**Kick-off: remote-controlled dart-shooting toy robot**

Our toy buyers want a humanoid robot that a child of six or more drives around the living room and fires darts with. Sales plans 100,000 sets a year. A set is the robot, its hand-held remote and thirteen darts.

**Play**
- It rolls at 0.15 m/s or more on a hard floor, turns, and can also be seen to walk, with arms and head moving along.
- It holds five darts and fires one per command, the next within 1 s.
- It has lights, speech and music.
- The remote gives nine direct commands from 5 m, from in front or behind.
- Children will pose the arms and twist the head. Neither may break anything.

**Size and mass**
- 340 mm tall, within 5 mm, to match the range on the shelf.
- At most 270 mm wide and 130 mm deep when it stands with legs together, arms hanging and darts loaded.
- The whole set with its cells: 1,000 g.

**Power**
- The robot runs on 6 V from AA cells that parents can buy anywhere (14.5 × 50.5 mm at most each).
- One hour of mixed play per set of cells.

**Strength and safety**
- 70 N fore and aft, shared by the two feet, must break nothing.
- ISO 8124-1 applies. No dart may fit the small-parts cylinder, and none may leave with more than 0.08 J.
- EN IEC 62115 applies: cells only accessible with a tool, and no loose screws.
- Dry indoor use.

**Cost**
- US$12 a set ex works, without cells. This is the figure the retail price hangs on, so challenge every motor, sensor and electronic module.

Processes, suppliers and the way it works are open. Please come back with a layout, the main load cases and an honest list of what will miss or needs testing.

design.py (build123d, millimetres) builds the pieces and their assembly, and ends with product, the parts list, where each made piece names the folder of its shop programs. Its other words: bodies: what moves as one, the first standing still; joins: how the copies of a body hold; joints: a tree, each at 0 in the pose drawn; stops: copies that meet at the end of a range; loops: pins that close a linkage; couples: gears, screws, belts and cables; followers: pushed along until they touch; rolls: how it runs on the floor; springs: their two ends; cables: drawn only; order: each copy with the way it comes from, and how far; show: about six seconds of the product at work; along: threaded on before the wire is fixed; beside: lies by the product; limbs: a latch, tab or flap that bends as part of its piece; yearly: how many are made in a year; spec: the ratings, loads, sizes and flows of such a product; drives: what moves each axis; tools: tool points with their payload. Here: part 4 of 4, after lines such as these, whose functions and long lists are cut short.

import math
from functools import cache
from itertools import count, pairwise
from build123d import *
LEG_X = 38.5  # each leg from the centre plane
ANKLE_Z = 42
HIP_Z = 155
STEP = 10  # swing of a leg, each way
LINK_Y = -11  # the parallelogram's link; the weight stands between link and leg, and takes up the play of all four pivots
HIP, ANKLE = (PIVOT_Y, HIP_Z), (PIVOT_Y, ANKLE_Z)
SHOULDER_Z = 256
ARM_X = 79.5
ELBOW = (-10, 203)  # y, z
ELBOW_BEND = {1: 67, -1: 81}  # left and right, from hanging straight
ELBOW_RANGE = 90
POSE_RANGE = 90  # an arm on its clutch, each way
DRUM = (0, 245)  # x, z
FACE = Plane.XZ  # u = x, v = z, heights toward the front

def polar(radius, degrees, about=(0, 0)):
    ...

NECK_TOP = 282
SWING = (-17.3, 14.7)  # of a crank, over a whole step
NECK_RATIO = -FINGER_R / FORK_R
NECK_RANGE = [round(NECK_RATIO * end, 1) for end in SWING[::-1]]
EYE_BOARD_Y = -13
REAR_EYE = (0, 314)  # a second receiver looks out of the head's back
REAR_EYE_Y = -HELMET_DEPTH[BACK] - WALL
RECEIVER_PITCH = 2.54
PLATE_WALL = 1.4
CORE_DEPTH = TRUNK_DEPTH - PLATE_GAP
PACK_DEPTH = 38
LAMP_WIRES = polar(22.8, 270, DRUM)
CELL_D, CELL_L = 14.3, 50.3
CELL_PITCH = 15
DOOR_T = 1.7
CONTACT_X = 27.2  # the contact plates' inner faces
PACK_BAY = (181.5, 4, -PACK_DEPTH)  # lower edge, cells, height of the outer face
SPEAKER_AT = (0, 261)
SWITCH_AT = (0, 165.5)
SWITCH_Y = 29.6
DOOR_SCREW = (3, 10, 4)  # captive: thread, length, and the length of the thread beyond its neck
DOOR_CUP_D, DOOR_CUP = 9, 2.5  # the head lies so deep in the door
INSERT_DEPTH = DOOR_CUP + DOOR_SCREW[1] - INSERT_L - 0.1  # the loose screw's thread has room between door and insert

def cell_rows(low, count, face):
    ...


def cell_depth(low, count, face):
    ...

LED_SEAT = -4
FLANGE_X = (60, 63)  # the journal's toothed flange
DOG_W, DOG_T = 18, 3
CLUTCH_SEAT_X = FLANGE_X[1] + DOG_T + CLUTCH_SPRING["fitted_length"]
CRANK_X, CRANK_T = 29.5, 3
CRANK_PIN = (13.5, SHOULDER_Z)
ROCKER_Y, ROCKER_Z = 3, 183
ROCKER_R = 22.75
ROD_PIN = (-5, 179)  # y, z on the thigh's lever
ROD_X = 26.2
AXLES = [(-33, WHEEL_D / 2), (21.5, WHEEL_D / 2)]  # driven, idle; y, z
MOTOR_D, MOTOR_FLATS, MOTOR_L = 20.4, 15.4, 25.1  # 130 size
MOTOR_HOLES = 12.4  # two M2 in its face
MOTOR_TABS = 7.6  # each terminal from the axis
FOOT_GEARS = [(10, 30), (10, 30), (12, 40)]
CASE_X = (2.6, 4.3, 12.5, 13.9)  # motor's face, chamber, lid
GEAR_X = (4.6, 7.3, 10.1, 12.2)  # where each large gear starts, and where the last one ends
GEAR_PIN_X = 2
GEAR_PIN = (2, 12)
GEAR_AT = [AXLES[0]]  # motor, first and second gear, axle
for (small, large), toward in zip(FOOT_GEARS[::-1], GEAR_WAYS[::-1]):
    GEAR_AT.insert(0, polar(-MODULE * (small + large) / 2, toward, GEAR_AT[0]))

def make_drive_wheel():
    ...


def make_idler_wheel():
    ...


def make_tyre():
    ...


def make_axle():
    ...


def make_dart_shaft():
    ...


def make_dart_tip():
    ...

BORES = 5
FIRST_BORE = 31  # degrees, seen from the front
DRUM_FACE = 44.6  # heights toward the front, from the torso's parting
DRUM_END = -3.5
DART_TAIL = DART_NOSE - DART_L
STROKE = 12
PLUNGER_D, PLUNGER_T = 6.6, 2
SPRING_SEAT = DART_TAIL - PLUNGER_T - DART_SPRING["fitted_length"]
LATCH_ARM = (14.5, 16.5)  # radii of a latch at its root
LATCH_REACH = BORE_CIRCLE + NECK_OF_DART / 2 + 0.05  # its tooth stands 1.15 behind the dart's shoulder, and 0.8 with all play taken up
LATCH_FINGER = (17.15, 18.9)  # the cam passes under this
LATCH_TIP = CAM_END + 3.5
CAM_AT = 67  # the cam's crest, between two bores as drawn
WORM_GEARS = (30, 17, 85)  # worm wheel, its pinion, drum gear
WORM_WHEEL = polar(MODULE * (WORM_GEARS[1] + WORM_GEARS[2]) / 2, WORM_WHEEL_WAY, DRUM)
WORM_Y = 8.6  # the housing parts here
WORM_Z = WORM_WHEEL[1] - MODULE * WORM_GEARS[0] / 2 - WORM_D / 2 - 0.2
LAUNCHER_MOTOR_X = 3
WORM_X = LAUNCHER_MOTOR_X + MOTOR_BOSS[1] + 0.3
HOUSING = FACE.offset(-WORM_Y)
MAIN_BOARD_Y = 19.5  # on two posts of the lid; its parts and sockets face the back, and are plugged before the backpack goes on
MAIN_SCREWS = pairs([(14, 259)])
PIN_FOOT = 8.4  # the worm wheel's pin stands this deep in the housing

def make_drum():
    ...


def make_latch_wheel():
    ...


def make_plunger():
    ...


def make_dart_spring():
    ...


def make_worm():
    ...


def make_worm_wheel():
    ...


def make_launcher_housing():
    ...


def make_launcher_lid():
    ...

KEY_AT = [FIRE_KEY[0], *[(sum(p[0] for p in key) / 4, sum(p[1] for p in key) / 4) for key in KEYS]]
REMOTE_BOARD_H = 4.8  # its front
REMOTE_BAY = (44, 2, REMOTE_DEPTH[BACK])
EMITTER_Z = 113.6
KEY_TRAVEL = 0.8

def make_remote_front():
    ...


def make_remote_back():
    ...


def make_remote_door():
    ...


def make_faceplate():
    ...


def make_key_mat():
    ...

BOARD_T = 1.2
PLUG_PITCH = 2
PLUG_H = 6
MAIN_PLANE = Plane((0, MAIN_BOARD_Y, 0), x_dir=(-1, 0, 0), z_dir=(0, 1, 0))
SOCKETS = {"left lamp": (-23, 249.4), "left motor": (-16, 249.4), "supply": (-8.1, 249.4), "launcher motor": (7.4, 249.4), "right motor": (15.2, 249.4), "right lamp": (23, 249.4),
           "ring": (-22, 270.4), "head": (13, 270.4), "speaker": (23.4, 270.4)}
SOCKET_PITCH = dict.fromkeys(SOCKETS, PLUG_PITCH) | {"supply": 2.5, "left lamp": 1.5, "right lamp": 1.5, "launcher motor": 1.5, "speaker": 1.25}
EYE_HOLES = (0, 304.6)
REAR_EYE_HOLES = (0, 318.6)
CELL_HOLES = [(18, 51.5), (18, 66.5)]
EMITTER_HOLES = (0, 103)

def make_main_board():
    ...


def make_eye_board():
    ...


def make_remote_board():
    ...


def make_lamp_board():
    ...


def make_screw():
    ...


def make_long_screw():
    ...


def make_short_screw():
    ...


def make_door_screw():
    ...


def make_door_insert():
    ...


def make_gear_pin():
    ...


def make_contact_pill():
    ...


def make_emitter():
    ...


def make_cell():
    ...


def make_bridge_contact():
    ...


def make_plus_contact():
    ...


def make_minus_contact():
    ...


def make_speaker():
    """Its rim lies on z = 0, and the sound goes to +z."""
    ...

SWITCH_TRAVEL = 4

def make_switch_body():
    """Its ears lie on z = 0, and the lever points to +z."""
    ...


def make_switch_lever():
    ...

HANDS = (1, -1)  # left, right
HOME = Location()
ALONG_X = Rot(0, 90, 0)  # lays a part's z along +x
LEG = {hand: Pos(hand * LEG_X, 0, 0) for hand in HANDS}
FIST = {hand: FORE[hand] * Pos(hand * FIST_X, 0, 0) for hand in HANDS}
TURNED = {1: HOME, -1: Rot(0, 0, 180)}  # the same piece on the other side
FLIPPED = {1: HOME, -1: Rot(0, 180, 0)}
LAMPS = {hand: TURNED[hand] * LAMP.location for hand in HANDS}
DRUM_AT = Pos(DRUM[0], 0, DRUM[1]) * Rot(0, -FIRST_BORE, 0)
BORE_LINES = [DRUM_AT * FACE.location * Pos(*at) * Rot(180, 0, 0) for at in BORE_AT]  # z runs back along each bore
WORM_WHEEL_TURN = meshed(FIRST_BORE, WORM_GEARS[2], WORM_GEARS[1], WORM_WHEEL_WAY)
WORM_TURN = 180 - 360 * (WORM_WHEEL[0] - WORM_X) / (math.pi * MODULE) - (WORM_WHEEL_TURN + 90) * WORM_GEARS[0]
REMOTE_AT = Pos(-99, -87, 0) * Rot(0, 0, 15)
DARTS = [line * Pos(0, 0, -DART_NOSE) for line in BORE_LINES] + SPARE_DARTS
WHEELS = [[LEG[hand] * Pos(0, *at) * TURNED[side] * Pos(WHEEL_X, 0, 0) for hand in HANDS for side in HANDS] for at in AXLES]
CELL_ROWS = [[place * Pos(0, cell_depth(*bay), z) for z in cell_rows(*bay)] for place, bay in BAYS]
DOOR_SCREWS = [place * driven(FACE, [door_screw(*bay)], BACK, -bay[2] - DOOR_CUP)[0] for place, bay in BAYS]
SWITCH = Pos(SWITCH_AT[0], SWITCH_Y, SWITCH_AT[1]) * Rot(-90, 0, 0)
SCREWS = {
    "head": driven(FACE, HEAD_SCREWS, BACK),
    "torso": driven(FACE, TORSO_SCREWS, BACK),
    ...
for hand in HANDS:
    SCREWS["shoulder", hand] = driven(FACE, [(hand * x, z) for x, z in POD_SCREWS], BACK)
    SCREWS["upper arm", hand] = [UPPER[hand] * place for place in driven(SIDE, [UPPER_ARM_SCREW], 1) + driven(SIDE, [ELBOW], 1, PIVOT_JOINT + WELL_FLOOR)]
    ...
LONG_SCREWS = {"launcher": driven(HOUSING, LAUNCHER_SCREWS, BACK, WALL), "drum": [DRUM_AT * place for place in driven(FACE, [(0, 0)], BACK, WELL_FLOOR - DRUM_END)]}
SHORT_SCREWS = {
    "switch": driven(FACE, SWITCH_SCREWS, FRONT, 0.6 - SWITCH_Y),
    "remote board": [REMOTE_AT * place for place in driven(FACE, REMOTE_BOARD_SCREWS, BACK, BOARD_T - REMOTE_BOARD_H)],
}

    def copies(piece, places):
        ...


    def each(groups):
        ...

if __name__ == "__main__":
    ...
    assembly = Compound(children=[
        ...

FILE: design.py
        *copies(make_gear_pin(), [*[leg * Pos(GEAR_PIN_X, *at) * ALONG_X for leg in LEG.values() for at in GEAR_AT[1:3]], HOUSING.location * Pos(*WORM_WHEEL, PIN_FOOT - GEAR_PIN[1])]),  # Gear pin
        *copies(make_axle(), [leg * Pos(0, *at) for at in AXLES for leg in LEG.values()]),  # Axle
        *copies(make_drive_wheel(), WHEELS[0]),  # Drive wheel
        *copies(make_tyre(), WHEELS[0]),  # Tyre
        *copies(make_idler_wheel(), WHEELS[1]),  # Idler wheel
        HOME * make_launcher_housing(),  # Launcher housing-1
        HOME * make_launcher_lid(),  # Launcher lid-1
        DRUM_AT * make_drum(),  # Drum-1
        DRUM_AT * make_latch_wheel(),  # Latch wheel-1
        *copies(make_plunger(), [line * Pos(0, 0, -DART_TAIL) for line in BORE_LINES]),  # Plunger
        *copies(make_dart_spring(), [line * Pos(0, 0, PLUNGER_T - DART_TAIL) for line in BORE_LINES]),  # Dart spring
        Pos(WORM_WHEEL[0], 0, WORM_WHEEL[1]) * Rot(0, -WORM_WHEEL_TURN, 0) * make_worm_wheel(),  # Worm wheel-1
        Pos(WORM_X, WORM_Y, WORM_Z) * ALONG_X * Rot(0, 0, WORM_TURN) * make_worm(),  # Worm-1
        *copies(make_dart_shaft(), DARTS),  # Dart shaft
        *copies(make_dart_tip(), DARTS),  # Dart tip
        MAIN_PLANE.location * make_main_board(),  # Main board-1
        FACE.offset(-EYE_BOARD_Y).location * make_eye_board(),  # Eye board-1
        FACE.offset(CORE_DEPTH).location * make_lamp_board(),  # Lamp board-1
        Pos(SPEAKER_AT[0], PACK_DEPTH - PLATE_WALL - 1, SPEAKER_AT[1]) * Rot(-90, 0, 0) * make_speaker(),  # Speaker-1
        SWITCH * make_switch_body(),  # Switch body-1
        SWITCH * make_switch_lever(),  # Switch lever-1
        *copies(make_cell(), [row * TURNED[(-1) ** k] * ALONG_X * Pos(0, 0, -CELL_L / 2) for rows in CELL_ROWS for k, row in enumerate(rows)]),  # Cell
        *copies(make_bridge_contact(), [row * (FLIPPED[-1] if k % 2 else Rot(180, 0, 0)) for rows in CELL_ROWS for k, row in enumerate(rows) if k]),  # Bridge contact
        *copies(make_plus_contact(), [rows[0] for rows in CELL_ROWS]),  # Plus contact
        *copies(make_minus_contact(), [rows[-1] for rows in CELL_ROWS]),  # Minus contact
        REMOTE_AT * make_remote_front(),  # Remote front-1
        REMOTE_AT * make_remote_back(),  # Remote back-1
        REMOTE_AT * make_remote_door(),  # Remote door-1
        REMOTE_AT * make_faceplate(),  # Faceplate-1
        REMOTE_AT * make_key_mat(),  # Key mat-1
        *copies(make_contact_pill(), [REMOTE_AT * Pos(x, -REMOTE_BOARD_H - KEY_TRAVEL, z) for x, z in KEY_AT]),  # Contact pill
        REMOTE_AT * FACE.offset(REMOTE_BOARD_H - BOARD_T).location * make_remote_board(),  # Remote board-1
        REMOTE_AT * Pos(0, 0, EMITTER_Z) * make_emitter(),  # Emitter-1
        *copies(make_door_insert(), [place * Pos(0, 0, DOOR_CUP - INSERT_DEPTH) for place in DOOR_SCREWS]),  # Door insert
        *copies(make_door_screw(), DOOR_SCREWS),  # Door screw
        *copies(make_screw(), each(SCREWS)),  # Screw
        *copies(make_long_screw(), each(LONG_SCREWS)),  # Long screw
        *copies(make_short_screw(), each(SHORT_SCREWS)),  # Short screw
    ])


# ---------------------------------------------------------------- product
DARK, LIGHT, BLACK, SILVER, WHITE = "#2356b4 plastic", "#38b4ee plastic", "#26262b plastic", "#d4d6dc paint", "#eeeee6 plastic"
POM = "acetal (POM)"
STEEL = "cold-heading steel C10C"
MADE = [
    ("ABS", DARK, "Torso front, Torso back, Head front, Head back, Shin front, Shin back, Foot cover, Drum"),
    ("ABS", LIGHT, "Chest plate, Backpack, Battery door, Left shoulder front, Left shoulder back, Right shoulder front, Right shoulder back, Left forearm inner, Left forearm outer, "
                   "Right forearm inner, Right forearm outer, Forearm guard, Knee guard, Knee cap, Remote front, Remote back, Remote door"),
    ("ABS", BLACK, "Upper arm half, Upper arm cover, Left fist back, Left fist palm, Right fist back, Right fist palm, Left thigh outer, Left thigh inner, Right thigh outer, "
                   "Right thigh inner, Sole, Instep, Hip block"),
    ("ABS", SILVER, "Crest, Mouth trim, Grille, Waist disc, Badge, Faceplate"),
    ("ABS", WHITE, "Gear case, Gear case lid, Launcher housing, Launcher lid"),
    ("PC", "#8fdcf8 plastic", "Visor"),
    ("PC", "#f1ecec plastic", "Chest ring"),
    ("PC", "#f89a5c plastic", "Shoulder lens"),
    (POM, WHITE, "Shoulder journal, Clutch dog, Left crank, Right crank, Neck collar, Rocker, Arm rod, Leg link, First gear, Axle gear, Drive wheel, Latch wheel, Plunger, Worm"),
    ("PA6", WHITE, "Pinion, Second gear, Worm wheel"),
    (POM, BLACK, "Idler wheel"),
    ("TPE", "black rubber", "Tyre"),
    ("TPE", "#de1424 plastic", "Dart tip"),
    ("PP", "#f6dc0a plastic", "Dart shaft"),
    ("silicone", "#de1424 plastic", "Key mat"),
    (STEEL, "nickel steel", "Axle, Pivot pin, Ankle pin, Hip shaft, Link shaft"),
    ("spring steel", "steel", "Dart spring, Clutch spring"),
    ("FR4", "green", "Main board, Eye board, Lamp board, Remote board"),
]
pieces = {name: {"folder": name.lower().replace(" ", "_"), "material": material, "finish": finish} for material, finish, names in MADE for name in names.split(", ")}
MOTOR = "small brushed DC motor 130, 6 V, 4800 rpm, 0.46 A stalled, knurled shaft, with 100 nF across it"
SLIDE_SWITCH = "slide switch SPDT with ears, 3 A, 4 mm travel"
pieces |= {
    "Motor": {"bought": MOTOR, "material": "steel", "finish": "zinc steel", "grams": 23.5,
              "threads": [{"male": False, "d": 2, "pitch": 0.4, "from": [s * MOTOR_HOLES / 2, 0, 0], "to": [s * MOTOR_HOLES / 2, 0, -3.4]} for s in (1, -1)]},
    "Motor shaft": {"bought": MOTOR, "material": "steel", "finish": "steel", "grams": 0.5},
    "Motor screw": {"bought": "ISO7045 M2x4"},  # with thread locker
    "Screw": {"bought": "TAPPING 2.6x8"},
    "Long screw": {"bought": "TAPPING 2.6x10"},
    "Short screw": {"bought": "TAPPING 2.6x6"},
    "Gear pin": {"bought": "ISO2338 2x12"},
    "Hip clip": {"bought": "DIN6799 5"},
    "Clutch clip": {"bought": "DIN6799 8"},
    "Door insert": {"bought": "INSERT M3x4"},
    "Door screw": {"bought": "captive pan head screw M3x10, cross recess, neck 2.2 x 6", "material": "steel", "finish": "nickel steel", "grams": 0.75,
                   "threads": [{"male": True, "d": DOOR_SCREW[0], "pitch": 0.5, "from": [0, 0, DOOR_SCREW[2] - DOOR_SCREW[1]], "to": [0, 0, -DOOR_SCREW[1]]}]},
    "Rear receiver": {"bought": "infrared receiver TSOP38238, 38 kHz, 3.3 V", "material": "epoxy", "finish": "black plastic", "grams": 0.3},
    "Contact pill": {"bought": "carbon contact pill for rubber keys, 4 x 0.5", "material": "silicone", "finish": "black rubber", "grams": 0.01},
    "Friction ring": {"bought": "ORING 10x2"},
    "Shoulder lamp": {"bought": "LED 3 orange, 2 V 20 mA", "finish": "clear", "material": "epoxy", "grams": 0.1},
    "Emitter": {"bought": "LED 5 infrared 940 nm, 1.3 V 100 mA", "finish": "clear", "material": "epoxy", "grams": 0.3},
    "Cell": {"bought": "CELL AA", "grams": 23},
    "Speaker": {"bought": "mylar speaker, 28 mm, 8 ohm, 0.5 W", "material": "steel", "finish": "zinc steel", "grams": 5.5},
    "Switch body": {"bought": SLIDE_SWITCH, "material": "steel", "finish": "zinc steel", "grams": 1.5},
    "Switch lever": {"bought": SLIDE_SWITCH, "material": POM, "finish": "black plastic", "grams": 0.2},
    "Bridge contact": {"bought": "AA battery contact, double, with conical spring, button and barbed edges", "material": "steel", "finish": "nickel steel", "grams": 1.2},
    "Plus contact": {"bought": "AA battery contact with button and solder tab", "material": "steel", "finish": "nickel steel", "grams": 0.5},
    "Minus contact": {"bought": "AA battery contact with conical spring and solder tab", "material": "steel", "finish": "nickel steel", "grams": 0.7},
}

X, Y, Z = [1, 0, 0], [0, 1, 0], [0, 0, 1]
FORWARD, DOWN = [0, -1, 0], [0, 0, -1]
SIDES = {1: "left", -1: "right"}
FASTENED = {}  # the screws of each group, by name
for piece, groups in (("Screw", SCREWS), ("Long screw", LONG_SCREWS), ("Short screw", SHORT_SCREWS)):
    numbers = count(1)
    FASTENED |= {key: [f"{piece}-{next(numbers)}" for _ in places] for key, places in groups.items()}


def on(hand, names, each=1, skip=0):
    """The copies of these pieces on one side; the left ones are numbered first. * stands for Left or Right."""
    first = skip + 1 + each * (hand < 0)
    return [copy for name in names.split(", ") for copy in ([f"{name.replace('*', SIDES[hand].title())}-1"] if "*" in name else [f"{name}-{first + k}" for k in range(each)])]


def one(names, number=1):
    return [f"{name}-{number}" for name in names.split(", ")]


def point(place, *at):
    return [round(v, 3) for v in (place * Pos(*at)).position]


def hinge(name, parent, body, at, axis, *span, **more):
    return {"name": name, "type": "hinge", "on": parent, "moves": body, "at": list(at), "axis": axis, **({"range": list(span)} if span else {}), **more}


def slide(name, parent, at, axis, *span, **more):
    return {"name": name, "type": "slide", "on": parent, "moves": name, "at": list(at), "axis": axis, "range": list(span), **more}


def put(copies, way=None, travel=60, **more):
    return {"put": copies, **({"from": way, "travel": travel} if way else {}), **more}


def group(name, *steps):
    return {"group": name, "steps": list(steps)}


# ---------------------------------------------------------------- trunk and head
bodies = {"frame": [], "head": one("Head front, Head back, Visor, Crest, Mouth trim, Eye board, Rear receiver, Neck collar") + FASTENED["head"] + FASTENED["eye board"], "rocker": ["Rocker-1"], "switch": ["Switch lever-1"]}
joins = [[trim, "Head front-1", "glue"] for trim in one("Visor, Crest, Mouth trim")]
joins += [[trim, "Torso front-1", "glue"] for trim in on(1, "Grille, Waist disc", 2)]
joins += [["Badge-1", "Chest plate-1", "glue"], ["Speaker-1", "Backpack-1", "glue"], ["Faceplate-1", "Remote front-1", "glue"]]
joins += [[f"Contact pill-{k + 1}", "Key mat-1", "glue"] for k in range(len(KEY_AT))]
joins += [[steel, "Hip block-1", "press"] for steel in ("Hip shaft-1", "Link shaft-1", "Pivot pin-7")]
joins += [["Door insert-1", "Backpack-1", "press"], ["Door insert-2", "Remote back-1", "press"], ["Rear receiver-1", "Head back-1", "glue"]]
joins += [[bridge, "Backpack-1", "press"] for bridge in on(1, "Bridge contact", 3)] + [["Bridge contact-4", "Remote back-1", "press"]]
joins += [["Neck collar-1", shell, "snap"] for shell in one("Head front, Head back")]
joints = [hinge("neck", "frame", "head", (0, 0, NECK_TOP), Z, *NECK_RANGE), hinge("rocker", "frame", "rocker", (0, ROCKER_Y, ROCKER_Z), Z, -13, 13),
          slide("switch", "frame", point(SWITCH, SWITCH_TRAVEL / 2, 0, 3), X, -SWITCH_TRAVEL, 0, holds_by=one("Switch lever, Switch body"))]
LEVER_RATIO = (ROCKER_Z - HIP_Z) / ROCKER_R
# These three are pins in forks, whose ratio changes by 2% over a step
couples = [{"follows": "rocker", "drive": "left hip", "ratio": -LEVER_RATIO, "between": one("Rocker, Left thigh inner")},
           {"follows": "right hip", "drive": "rocker", "ratio": 1 / LEVER_RATIO, "between": one("Right thigh inner, Rocker")},
           {"follows": "neck", "drive": "left swing", "ratio": NECK_RATIO, "between": one("Neck collar, Left crank")}]
stops = [{"joint": "neck", "at": end, "between": one("Head front, Torso front")} for end in NECK_RANGE]
loops, followers, limbs, springs, drives, wheels = [], [], [], [], [], []
order = []

for hand, side in SIDES.items():
    leg, arm, outward, inward = hand * LEG_X, hand * ARM_X, [hand, 0, 0], [-hand, 0, 0]
    mine = lambda names, each=1, skip=0: on(hand, names, each, skip)
    screws = lambda key: FASTENED[key, hand]

    # ------------------------------------------------------------ leg and foot; the knee is rigid, as the shin's four screws wedge the thigh's lugs between its rib and its rim
    bodies[f"{side} leg"] = mine("* thigh outer, * thigh inner, Shin front, Shin back, Knee guard, Ankle pin") + mine("Knee cap", 2) + mine("Pivot pin", skip=2) + screws("thigh") + screws("shin")
    bodies[f"{side} foot"] = mine("Foot cover, Instep, Sole, Gear case, Gear case lid, Motor, Pivot pin") + mine("Motor screw, Gear pin", 2) + screws("sole") + screws("gear case")
    bodies[f"{side} link"], bodies[f"{side} rod"] = mine("Leg link"), mine("Arm rod") + mine("Pivot pin", skip=4)
    joins += [[*mine("Knee guard, Shin front"), "glue"], [*mine("Instep, Foot cover"), "glue"], [*mine("Pivot pin", skip=2), *mine("* thigh inner"), "press"]]
    joins += [[cap, shell, "glue"] for cap, shell in zip(mine("Knee cap", 2), mine("* thigh outer, * thigh inner")[::hand])]
    joins += [[*mine("Pivot pin, Gear case"), "press"], [*mine("Ankle pin, Shin back"), "press"], [*bodies[f"{side} rod"][::-1], "press"], [*mine("Hip clip"), "Hip shaft-1", "snap"]]
    joints += [hinge(f"{side} hip", "frame", f"{side} leg", (leg, *HIP), X, -STEP, STEP, holds_by="load"),  # moved and braked by the feet's drives, through the floor
               hinge(f"{side} ankle", f"{side} leg", f"{side} foot", (leg, *ANKLE), X, -STEP, STEP),
               hinge(f"{side} link", "frame", f"{side} link", (leg, LINK_Y, HIP_Z), X, -STEP, STEP),
               hinge(f"{side} rod", f"{side} leg", f"{side} rod", (hand * ROD_X, *ROD_PIN), X, -12.6, 13.7)]
    stops += [{"joint": f"{side} hip", "at": end, "between": mine("* thigh inner, Leg link")} for end in (-STEP, STEP)]
    loops += [{"between": [f"{side} link", f"{side} foot"], "at": [leg, LINK_Y, ANKLE_Z], "axis": X},
              {"between": [f"{side} rod", f"{side} crank"], "at": [hand * CRANK_X, *CRANK_PIN], "axis": X}]

    train = {f"{side} rotor": mine("Pinion, Motor shaft"), f"{side} first gear": mine("First gear"), f"{side} second gear": mine("Second gear"),
             f"{side} wheels": mine("Axle gear, Axle") + mine("Drive wheel, Tyre", 2), f"{side} idlers": mine("Axle", skip=2) + mine("Idler wheel", 2)}
    bodies |= train
    joints += [hinge(name, f"{side} foot", name, (leg + GEAR_X[1], *at), X) for name, at in zip(train, GEAR_AT + AXLES[1:])]
    for (fast, slow), (small, large) in zip(pairwise(train), FOOT_GEARS):
        couples.append({"follows": fast, "drive": slow, "ratio": -large / small, "between": [train[fast][0], train[slow][0]]})
    joins += [[*mine("Pinion, Motor shaft"), "press"], [*mine("Axle gear, Axle"), "press"]]
    for driver, tyre, idler in zip(*[mine(name, 2) for name in ("Drive wheel", "Tyre", "Idler wheel")]):
        joins += [[driver, *mine("Axle"), "press"], [tyre, driver, "press"], [idler, *mine("Axle", skip=2), "press"]]  # the tyre is stretched on
    drives.append({"joint": f"{side} wheels", "by": mine("Motor, Motor shaft"), "rated": 0.016, "peak": 0.08, "speed": 750})
    wheels += [[f"{side} wheels", *mine("Tyre", 2)], [f"{side} idlers", *mine("Idler wheel", 2)]]

    rims, tyres, idlers = [mine(name, 2) for name in ("Drive wheel", "Tyre", "Idler wheel")]
    order += [group(f"{side} wheel {k}", put([rims[k]]), put([tyres[k]], [way, 0, 0], 10)) for k, way in enumerate(HANDS)]
    order += [group(f"{side} axle", put(mine("Axle")), put(mine("Axle gear"), X, 20)),
              group(f"{side} foot", put(mine("Gear case")), put(mine("Motor, Motor shaft"), [-1, 0, 0], 30), put(mine("Motor screw, Gear pin", 2), X, 25),
                    *[put(mine(name), X, 20) for name in ("Pinion", "First gear", "Second gear")], put([f"@{side} axle"], X, 40), put(mine("Axle", skip=2), X, 40),
                    put(mine("Gear case lid"), X, 20), put(screws("gear case"), X, 20), *[put([f"@{side} wheel {k}"], [way, 0, 0], 15) for k, way in enumerate(HANDS)],
                    *[put([idlers[k]], [way, 0, 0], 15) for k, way in enumerate(HANDS)], put(mine("Leg link"), [-1, 0, 0], 40), put(mine("Pivot pin"), [-1, 0, 0], 30),
                    put(mine("Sole"), DOWN, 30), put(mine("Foot cover"), Z, 160), put(screws("sole"), DOWN, 25)),
              group(f"{side} leg", put([f"@{side} foot"]), put(mine("* thigh inner"), inward, 30), put(mine("* thigh outer"), outward, 40), put(screws("thigh"), inward, 25),
                    put(mine("Shin back"), path=[[0, 13, 0], [0, 7, 2.4], [0, 50, 0]]), put(mine("Ankle pin"), [-1, 0, 0], 60), put(mine("Shin front"), path=[[0, -20, 0], [0, -6, 4.4], [0, -50, 0]]),
                    put(screws("shin"), Y, 45), put(mine("Knee guard"), FORWARD, 20), put(mine("Instep"), Z, 20),
                    *[put([cap], [way, 0, 0], 15) for cap, way in zip(mine("Knee cap", 2), HANDS)], put(mine("Arm rod"), outward, 40), put(mine("Pivot pin", skip=2), outward, 40))]

    # ------------------------------------------------------------ arm
    bodies[f"{side} crank"], bodies[f"{side} dog"] = mine("Shoulder journal, * crank, Clutch clip, Clutch spring"), mine("Clutch dog")
    bodies[f"{side} arm"] = mine("* shoulder front, * shoulder back, Shoulder lens, Shoulder lamp, Upper arm half, Upper arm cover") + screws("shoulder") + screws("upper arm")
    bodies[f"{side} forearm"] = mine("* forearm inner, * forearm outer, Forearm guard, * fist back, * fist palm, Friction ring") + screws("forearm")
    joins += [[*mine("* crank, Shoulder journal"), "snap"], [*mine("Clutch clip, Shoulder journal"), "snap"], [*mine("Forearm guard, * forearm outer"), "glue"], [*mine("* fist back, * fist palm"), "glue"]]
    shoulder, bend = (arm, 0, SHOULDER_Z), ELBOW_BEND[hand]
    joints += [hinge(f"{side} swing", "frame", f"{side} crank", shoulder, X, *SWING),
               hinge(f"{side} shoulder", f"{side} crank", f"{side} arm", shoulder, X, -POSE_RANGE, POSE_RANGE, holds_by=mine("Clutch dog, Shoulder journal")),
               slide(f"{side} dog", f"{side} arm", (hand * FLANGE_X[1], 0, SHOULDER_Z), outward, 0, 1),
               hinge(f"{side} elbow", f"{side} arm", f"{side} forearm", (arm, *ELBOW), [-1, 0, 0], -bend, ELBOW_RANGE - bend, holds_by=mine("Friction ring, Upper arm half"))]
    stops += [{"joint": f"{side} shoulder", "at": end, "between": mine(f"* shoulder {half}") + one(f"Torso {half}")} for end, half in ((-POSE_RANGE, "back"), (POSE_RANGE, "front"))]
    stops += [{"joint": f"{side} elbow", "at": end, "between": mine("* forearm inner, Upper arm " + ("half" if hand > 0 else "cover"))} for end in (-bend, ELBOW_RANGE - bend)]
    followers.append({"joint": f"{side} dog", "between": mine("Clutch dog, Shoulder journal"), "toward": -1})
    springs.append({"copy": mine("Clutch spring")[0], "from": [f"{side} crank", [hand * CLUTCH_SEAT_X, 0, SHOULDER_Z]], "to": [f"{side} dog", [hand * (FLANGE_X[1] + DOG_T), 0, SHOULDER_Z]]})

    order += [group(f"{side} fist", put(mine("* fist palm")), put(mine("* fist back"), outward, 15)),
              group(f"{side} forearm", put(mine("* forearm inner")), put(mine("Friction ring"), outward, 15), put([f"@{side} fist"], outward, 35),
                    put(mine("* forearm outer"), outward, 35), put(screws("forearm"), outward, 30)),
              group(f"{side} elbow", put([f"@{side} forearm"]), put(mine("Upper arm half"), [-1, 0, 0], 25), put(mine("Upper arm cover"), X, 25),
                    put(screws("upper arm"), X, 25), put(mine("Forearm guard"), outward, 15)),
              group(f"{side} clutch", put(mine("Shoulder journal")), put(mine("Clutch dog"), outward, 15), put(mine("Clutch spring"), outward, 15),
                    put(mine("Clutch clip"), Z, 20)),  # a sleeve holds the spring down for the clip; then the lamp is passed through the journal on its finished lead
              group(f"{side} arm", put(mine("* shoulder front")), put([f"@{side} elbow"], path=[[0, 30, 0], [0, 0, -40]]), put([f"@{side} clutch"], Y, 30), put(mine("Shoulder lamp, Shoulder lens"), Y, 30),
                    put(mine("* shoulder back"), Y, 40), put(screws("shoulder"), Y, 35), put(mine("* crank"), inward, 15))]

# ---------------------------------------------------------------- launcher
bodies |= {"drum": one("Drum, Latch wheel") + FASTENED["drum"] + [f"Dart spring-{k + 1}" for k in range(BORES)], "worm wheel": ["Worm wheel-1"], "worm": ["Worm-1", "Motor shaft-3"]}
joins += [["Worm-1", "Motor shaft-3", "press"], *[[*one("Dart tip, Dart shaft", k + 1), "overmould"] for k in range(len(DARTS))]]
joints += [hinge("drum", "frame", "drum", point(DRUM_AT), FORWARD), hinge("worm wheel", "frame", "worm wheel", (WORM_WHEEL[0], WORM_Y, WORM_WHEEL[1]), FORWARD),
           hinge("worm", "frame", "worm", (WORM_X, WORM_Y, WORM_Z), X)]
couples += [{"follows": "worm wheel", "drive": "worm", "ratio": -1 / WORM_GEARS[0], "between": one("Worm wheel, Worm")},
            {"follows": "drum", "drive": "worm wheel", "ratio": -WORM_GEARS[1] / WORM_GEARS[2], "between": one("Latch wheel, Worm wheel")}]
drives.append({"joint": "worm", "by": ["Motor-3", "Motor shaft-3"], "rated": 0.00083, "peak": 0.0043, "speed": 22800})  # 53 mN m and 25 rpm at the drum; gears and plastic bearings are greased
LAUNCHER_RATIO = WORM_GEARS[0] * WORM_GEARS[2] / WORM_GEARS[1]
FIRES_AT = [(CAM_AT - FIRST_BORE - 360 * k / BORES) % 360 * LAUNCHER_RATIO for k in range(BORES)]  # the worm's angle as each latch is lifted
for k, line in enumerate(BORE_LINES):
    n, angle = k + 1, 360 * k / BORES
    bodies |= {f"dart {n}": one("Dart shaft, Dart tip", n), f"plunger {n}": one("Plunger", n)}
    joints += [slide(f"dart {n}", "drum", point(line, 0, 0, -DART_TAIL), FORWARD, 0, 120, comes_out=True, after={"worm": FIRES_AT[k]}, holds_by=[f"Dart shaft-{n}", f"latch {n}"]),
               slide(f"plunger {n}", "drum", point(line, 0, 0, -DART_TAIL), FORWARD, 0, STROKE)]
    corners = [polar(r, angle + a) for r in (LATCH_REACH - 0.5, LATCH_FINGER[1] + 1) for a in (-10, 10)]
    (u0, u1), (v0, v1) = [(min(p[j] for p in corners), max(p[j] for p in corners)) for j in (0, 1)]
    (u, v), (du, dv) = polar(sum(LATCH_ARM) / 2, angle), polar(1, angle + 90)
    limbs.append({"name": f"latch {n}", "of": "Latch wheel-1", "box": [[u0, -LATCH_TIP - 1, v0], [u1, -DRUM_END - 0.1, v1]], "at": point(DRUM_AT, u, -DRUM_END - 0.1, v),
                  "axis": point(Rot(DRUM_AT.orientation), du, 0, dv), "range": [0, 5.5]})
    followers += [{"joint": f"latch {n}", "between": [f"latch {n}", "Launcher housing-1"], "toward": -1}, {"joint": f"plunger {n}", "between": one("Plunger, Dart shaft", n), "toward": 1}]
    stops.append({"joint": f"plunger {n}", "at": STROKE, "between": [f"Plunger-{n}", "Drum-1"]})
    springs.append({"copy": f"Dart spring-{n}", "from": ["drum", point(line, 0, 0, -SPRING_SEAT)], "to": [f"plunger {n}", point(line, 0, 0, PLUNGER_T - DART_TAIL)]})

# ---------------------------------------------------------------- order of assembly
REMOTE_BACK = point(Rot(REMOTE_AT.orientation), 0, 1, 0)
REMOTE_FRONT = [-v for v in REMOTE_BACK]


def every(piece, first, last):
    return [f"{piece}-{n}" for n in range(first, last + 1)]


def door(copy, place, bay):
    """A door's tabs go under the bay's upper edge, and it swings shut."""
    low, cells, face = bay
    turned_only = Rot(place.orientation)
    return put([copy], path=[point(turned_only, 0, 0.8, -3.6), point(turned_only, 0, 20, 0)],
               turn={"at": point(place, 0, -face - DOOR_T, low + cells * CELL_PITCH), "axis": point(turned_only, 1, 0, 0), "angle": 9})


order += [
    group("legs", put(["Hip block-1"]), put(one("Hip shaft, Link shaft"), X, 80), put(["@left leg"], X, 40), put(["@right leg"], [-1, 0, 0], 40),
          put(every("Hip clip", 1, 2), Z, 35), put(["Rocker-1"], Z, 15), put(["Pivot pin-7"], Z, 20)),
    group("head back", put(["Head back-1"]), put(["Rear receiver-1"], FORWARD, 35)),
    group("head", put(["Head front-1"]), put(["Visor-1"], Y, 40), put(["Eye board-1"], Y, 25), put(FASTENED["eye board"], Y, 25), put(["@head back"], Y, 35), put(FASTENED["head"], Y, 35),
          put(one("Crest, Mouth trim"), FORWARD, 30), put(["Neck collar-1"], DOWN, 15)),
    group("drum", put(["Drum-1"]), put(every("Plunger", 1, BORES), Y, 25), put(every("Dart spring", 1, BORES), Y, 25), put(["Latch wheel-1"], Y, 45), put(FASTENED["drum"], Y, 25)),
    group("launcher motor", put(["Motor-3", "Motor shaft-3"]), put(["Worm-1"], X, 15)),
    group("launcher", put(["Launcher housing-1"]), put(["@drum"], Y, 60), put(["Gear pin-5"], Y, 20), put(["Worm wheel-1"], Y, 20), put(["@launcher motor"], Y, 25), put(["Launcher lid-1"], Y, 20)),
    group("backpack", put(["Backpack-1"]), put(["Door insert-1"], Y, 20), put(["Speaker-1"], FORWARD, 45),
          put(one("Switch body, Switch lever"), FORWARD, 40), put(FASTENED["switch"], FORWARD, 40), put(every("Bridge contact", 1, 3) + one("Plus contact, Minus contact"), Y, 30)),
    group("remote back", put(["Remote back-1"]), put(["Door insert-2"], REMOTE_BACK, 20), put(["Bridge contact-4", *one("Plus contact, Minus contact", 2)], REMOTE_BACK, 30)),
    group("remote", put(["Remote front-1"]), put(["Faceplate-1"], REMOTE_FRONT, 15), put(["Key mat-1"], REMOTE_BACK, 25),
          put(every("Contact pill", 1, len(KEY_AT)), REMOTE_BACK, 20), put(["Remote board-1"], REMOTE_BACK, 20),
          put(FASTENED["remote board"], REMOTE_BACK, 20), put(["Emitter-1"], REMOTE_BACK, 15), put(["@remote back"], REMOTE_BACK, 25), put(FASTENED["remote"], REMOTE_BACK, 30),
          put(every("Cell", 5, 6), REMOTE_BACK, 25), door("Remote door-1", REMOTE_AT, REMOTE_BAY), put(["Door screw-2"], REMOTE_BACK, 20)),
    *[group(f"dart {n}", put([f"Dart shaft-{n}"]), put([f"Dart tip-{n}"], FORWARD, 20)) for n in range(1, len(DARTS) + 1)],  # the tip is moulded on
    put(["Torso front-1"]), put(["Lamp board-1"], FORWARD, 15), put(["Chest ring-1"], FORWARD, 20), put(["Chest plate-1"], FORWARD, 50), put(FASTENED["chest plate"], Y, 45),
    put(on(1, "Grille, Waist disc", 2) + ["Badge-1"], FORWARD, 15), put(["@launcher"], Y, 65), put(FASTENED["launcher"], Y, 25), put(["@head"], Y, 70),
    put(["@left arm"], path=[[6.2, 0, 0], [0, 160, 0]]), put(["@right arm"], Y, 160), put(["@legs"], Y, 80),  # the torso's front lies on its face in a nest, which also carries head, arms and legs
    *[put(on(hand, "Pivot pin", skip=4), path=[[hand * 11, 0, 0], [0, 30, 0]]) for hand in HANDS],  # rod and crank stand clear of the parting, where a gripper lines them up
    put(["Torso back-1"], Y, 50), put(FASTENED["torso"], Y, 40), put(["Main board-1"], Y, 30), put(FASTENED["main board"], Y, 30), put(["@backpack"], Y, 50), put(FASTENED["backpack"], Y, 20),
    put(every("Cell", 1, 4), Y, 25), door("Battery door-1", HOME, PACK_BAY), put(["Door screw-1"], Y, 20),
    *[put([f"@dart {n}"], FORWARD if n <= BORES else Z, 50) for n in range(1, len(DARTS) + 1)], put(["@remote"], [-1, 0, 0], 80),
]

beside = one("Remote front, Remote back, Faceplate") + FASTENED["remote"] + every("Dart shaft", BORES + 1, len(DARTS)) + every("Dart tip", BORES + 1, len(DARTS))

# ---------------------------------------------------------------- wiring
def loom(colours, first, way, last, pitch=(PLUG_PITCH, PLUG_PITCH), across=(X, X, X), d=0.9):
    """Leads side by side. first and last are the points at the two rows of terminals, and way those between; each is (body, x, y, z)."""
    leads = []
    for k, colour in enumerate(colours):
        off = k - (len(colours) - 1) / 2
        stops = [(body, Vector(at) + Vector(side) * (off * step)) for part, side, step in zip((first, way, last), across, (pitch[0], d + 0.1, pitch[1])) for body, *at in part]
        runs = [(b - a).normalized() for (_, a), (_, b) in pairwise(stops)]
        ways = [(a + b).normalized() for a, b in zip(runs[:1] + runs, runs + runs[-1:])]
        leads.append({"d": d, "finish": f"{colour} plastic", "through": [[body, [round(v, 2) for v in at], [round(v, 3) for v in to]] for (body, at), to in zip(stops, ways)]})
    return leads


def along(body, *points, place=HOME):
    return [(body, *point(place, *at)) for at in points]


def socket(name, pole=0):
    """The way round the main board's nearer edge, and into a plug on its back: its middle, or the pole so many half pitches from it."""
    (u, z), face, edge = SOCKETS[name], MAIN_BOARD_Y + BOARD_T, 244.4 if SOCKETS[name][1] < MAIN_SCREWS[0][1] else 275.2
    plug, out = face + PLUG_H + 2, math.copysign(1, edge - z)
    way = [(MAIN_BOARD_Y + 0.4, edge), (plug - 3, edge + out * 0.2), (plug, edge + out * 0.2), (plug + 2.6, (edge + z) / 2), (plug, z), (plug - 2, z), (face, z)]
    return along("frame", *[(pole * SOCKET_PITCH[name] / 2 - u, y, w) for y, w in way])


# Supply: four AA cells (6 V; 0.7 A at work, 1.7 A with all motors stalled) through the slide switch, which stops everything, a resettable fuse of 1.1 A and MOSFETs against reversed cells.
#   6 V: a bridge of MOSFETs for each foot motor, which brakes the standing foot, and a MOSFET each for launcher motor, speaker, red lamps (ring and shoulders) and blue lamps.
#   A step runs to the hips' stop, and half a step back, timed, brings the legs together. A shunt tells the controller when a latch has passed the cam, so that the drum stops with all five bores free to load.
#   3.3 V, 250 mA from a regulator: controller, voice chip, and the head's eyes and two infrared receivers, one behind the visor and one looking back.
# Remote: two AA cells (3 V, 75 mA in pulses) through a resettable fuse and a MOSFET against reversed cells, for its controller and emitter.
# The leads of supply and speaker are long enough to be plugged with the backpack held 50 off.
RED_BLACK = ("red", "black")
TAB_Y = cell_depth(*PACK_BAY) - CELL_D / 2 - 4.4
PLUS_Z, *_, MINUS_Z = cell_rows(*PACK_BAY)
SWITCH_PINS = SWITCH_Y - 6
cables = loom(["red"], along("frame", (CONTACT_X, TAB_Y, PLUS_Z)), along("frame", (22, 15.4, 190.4), (16, 16, 186), (8, 16.4, 176), (4, 19, 168)), along("frame", (3.6, SWITCH_PINS, SWITCH_AT[1])), d=1.1)
cables += loom(["red"], along("frame", (0, SWITCH_PINS, SWITCH_AT[1])), along("frame", (0, 19.4, 167), (2, 16.4, 176), (7, 16.6, 192), (7.6, 17.6, 215), (6.8, 16.6, 234), (6.8, 16.8, 241)), socket("supply", -1), d=1.1)
cables += loom(["black"], along("frame", (CONTACT_X, TAB_Y, MINUS_Z)), along("frame", (22, 15.6, 230), (17.6, 15.4, 220), (13, 15.6, 216.6), (9.4, 15.8, 221), (9.4, 16.4, 234), (9.4, 16.8, 241)), socket("supply", 1), d=1.1)
RISERS = {1: [(25, 12.4, 196), (21.4, 16.6, 206), (20.4, 17.6, 215), (16.4, 17.4, 234), (16, 17, 241)],
          -1: [(-27.4, 13.6, 196), (-27.4, 17, 205), (-27, 17.6, 222), (-17, 17.2, 235), (-15.2, 17, 241)]}
for hand, side in SIDES.items():
    (y, z), tab = GEAR_AT[0], CASE_X[0] - MOTOR_L - 1.7
    for colour, up in zip(RED_BLACK, (1, -1)):
        ends = [(tab, y + 1, z + MOTOR_TABS), (tab + 0.6, 3.6, 24.2)] if up > 0 else [(tab, y + 1, z - MOTOR_TABS), (tab, 4, 12), (tab + 0.2, 6.4, 20.6)]
        foot = along(f"{side} foot", *ends, (-20, 7.2 - up * 0.5, 26 + up * 0.5), (-12, 6 - up * 0.5, 28.4), (-6, 4 - up * 0.5, 35), place=LEG[hand])
        leg = along(f"{side} leg", (-3, 5 - up * 0.5, 56), (-up * 0.5, 9.6, 95), (-hand * 2 - up * 0.5, 9, 134), (-hand * 3 - up * 0.5, 5.4, 151), (-hand * 4.4 - up * 0.5, 5.4, 161),
                    (-hand * 8.4 - up * 0.5, 7.2, 168), (-hand * 9.8 - up * 0.5, 8.2, 174), place=LEG[hand])
        trunk_way = along("frame", *[(x - up * 0.5, v, w) for x, v, w in [(hand * 28.4, 9.4, 186), *RISERS[hand]]])
        cables += loom([colour], foot, leg + trunk_way, socket(f"{side} motor", -up))
    lamp = along(f"{side} arm", (0, 0, LED_SEAT - 4), (0, 0, LED_SEAT - 7), place=LAMPS[hand])
    way = along(f"{side} arm", *[(hand * x, 0, z) for x, z in ((85, 270), (83, 262.4), (81.2, 257.4), (77, SHOULDER_Z), (72, SHOULDER_Z))])
    way += along(f"{side} crank", (hand * 60, 0, SHOULDER_Z), (hand * 31, 0, SHOULDER_Z))
    way += along("frame", *[(hand * x, v, w) for x, v, w in ((26.4, 0.5, 256), (23.4, 4, 256.2), (22.8, 10.4, 256.2), (22.8, 14.6, 253.6), (23, 15.6, 248.6), (23, 17, 245.4))])
    cables += loom(RED_BLACK, lamp, way, socket(f"{side} lamp"), (2.5, SOCKET_PITCH[f"{side} lamp"]), ([0, -hand, 0], [0.7, -hand * 0.7, 0], X), 0.8)
for colour, up in zip(RED_BLACK, (1, -1)):
    x, z = LAUNCHER_MOTOR_X - MOTOR_L - 2.3, WORM_Z + up * MOTOR_TABS
    way = [(x - 0.2, 13, z + 1.6), (x - 0.2, 15.6 - up * 0.6, z + 7), (-20 + up, 15.2 - up * 0.6, 230), (-9.4 - up, 15.4, 236), (-7.4 - up, 16.8, 241)]
    cables += loom([colour], along("frame", (x, WORM_Y + 1, z)), along("frame", *way), socket("launcher motor", -2 * up))
cables += loom(("blue", "red", "black", "white"), along("head", (EYE_HOLES[0], EYE_BOARD_Y, EYE_HOLES[1]), (EYE_HOLES[0], EYE_BOARD_Y + 4, EYE_HOLES[1] - 0.6)),
               along("head", (-1, -3, 298), (-2, -0.4, 286), (-2.8, 0, 277), (-5.6, 0, 272.6), (-10, 0.4, 272)) + along("frame", (-14.4, 4.6, 272), (-14.6, 12, 272.4), (-13.4, 16.6, 274.2)), socket("head"),
               across=(X, [0.9, 0.9, 0], X), d=0.8)
cables += loom(("red", "black", "white"), along("head", (REAR_EYE[0], REAR_EYE_Y - 1.4, REAR_EYE[1] - 7.3), (REAR_EYE[0], REAR_EYE_Y - 2, REAR_EYE[1] - 10)), along("head", (0, 18, 299), (0, 8, 301), (0, -2, 314)),
               along("head", (REAR_EYE_HOLES[0], EYE_BOARD_Y + 4, REAR_EYE_HOLES[1] - 0.6), (REAR_EYE_HOLES[0], EYE_BOARD_Y, REAR_EYE_HOLES[1])), (RECEIVER_PITCH, PLUG_PITCH), d=0.8)
cables += loom(("yellow", "red", "blue"), along("frame", (LAMP_WIRES[0], -CORE_DEPTH, LAMP_WIRES[1]), (LAMP_WIRES[0], 2.6 - CORE_DEPTH, LAMP_WIRES[1] - 2.6)),
               along("frame", (5, -23, 215), (20, -7, 213), (23.6, 6, 216), (23.4, 14, 223), (19.6, 14, 244), (19.6, 15, 262), (21.4, 16.2, 272)), socket("ring"), d=0.8)
cables += loom(RED_BLACK, along("frame", (-1.6, 31.8, 270), (-5, 31, 269.4)), along("frame", (-14, 31.4, 266), (-18.6, 32.6, 259), (-19.6, 33, 254), (-23.4, 33, 250.6), (-27, 33, 254), (-27, 33.4, 262), (-25, 33.4, 268)),
               socket("speaker")[-3:], (PLUG_PITCH, SOCKET_PITCH["speaker"]), across=(Z, [0.7, 0.7, 0], X), d=0.8)
REMOTE_TAB_Y, REMOTE_BOARD_Y = cell_depth(*REMOTE_BAY) - CELL_D / 2 - 4.4, BOARD_T - REMOTE_BOARD_H
for colour, (x, z) in zip(RED_BLACK, CELL_HOLES):
    cables += loom([colour], along("frame", (CONTACT_X, REMOTE_TAB_Y, z), (x + 5.4, REMOTE_TAB_Y, z), (x + 1.6, -1, z), (x, REMOTE_BOARD_Y, z), place=REMOTE_AT), [], [])
for colour, x in zip(RED_BLACK, (-1.25, 1.25)):
    z = EMITTER_HOLES[1]
    cables += loom([colour], along("frame", (x, 0, EMITTER_Z - 4), (x, -0.1, z + 4.2), (x, -1.4, z + 1.4), (x, REMOTE_BOARD_Y, z), place=REMOTE_AT), [], [], d=0.8)

product = {
    "name": "Remote-controlled dart-shooting toy robot", "yearly": 100000,
    "pieces": pieces, "bodies": bodies, "joins": joins, "joints": joints, "stops": stops, "loops": loops, "couples": couples, "followers": followers,
    "limbs": limbs, "springs": springs, "drives": drives, "cables": cables, "order": order,
    "rolls": {"along": FORWARD, "wheels": wheels},
    "tools": [{"on": "Drum-1", "at": [DRUM[0], -DRUM_FACE, DRUM[1]], "payload_kg": 0.0085},  # five darts; the fists are closed and carry nothing
              *[{"on": on(hand, "* fist back")[0], "at": point(FIST[hand], 0, -101.6, 0), "payload_kg": 0} for hand in HANDS]],
    "beside": beside,
    "show": [
        {"light": True, "move": {"left hip": STEP, "roll": 20}, "seconds": 0.6},
        {"move": {"left hip": -STEP, "roll": 60}, "seconds": 0.8},
        {"move": {"left hip": STEP, "roll": 100}, "seconds": 0.8},
        {"move": {"left hip": 0, "roll": 120}, "seconds": 0.5},
        {"move": {"left shoulder": -60, "right shoulder": -60, "left elbow": -45, "right elbow": -45}, "seconds": 0.9},
        {"move": {"worm": FIRES_AT[0]}, "seconds": 0.4},
        {"move": {"dart 1": 120}, "seconds": 0.3},
        {"move": {"worm": FIRES_AT[4]}, "seconds": 0.6},
        {"move": {"dart 5": 120}, "seconds": 0.3},
        {"move": {"left shoulder": 0, "right shoulder": 0, "left elbow": 0, "right elbow": 0, "roll": 0}, "seconds": 1},
    ],
    "spec": {"grams": 1000, "size": [None, None, 340], "volts": 6},
}
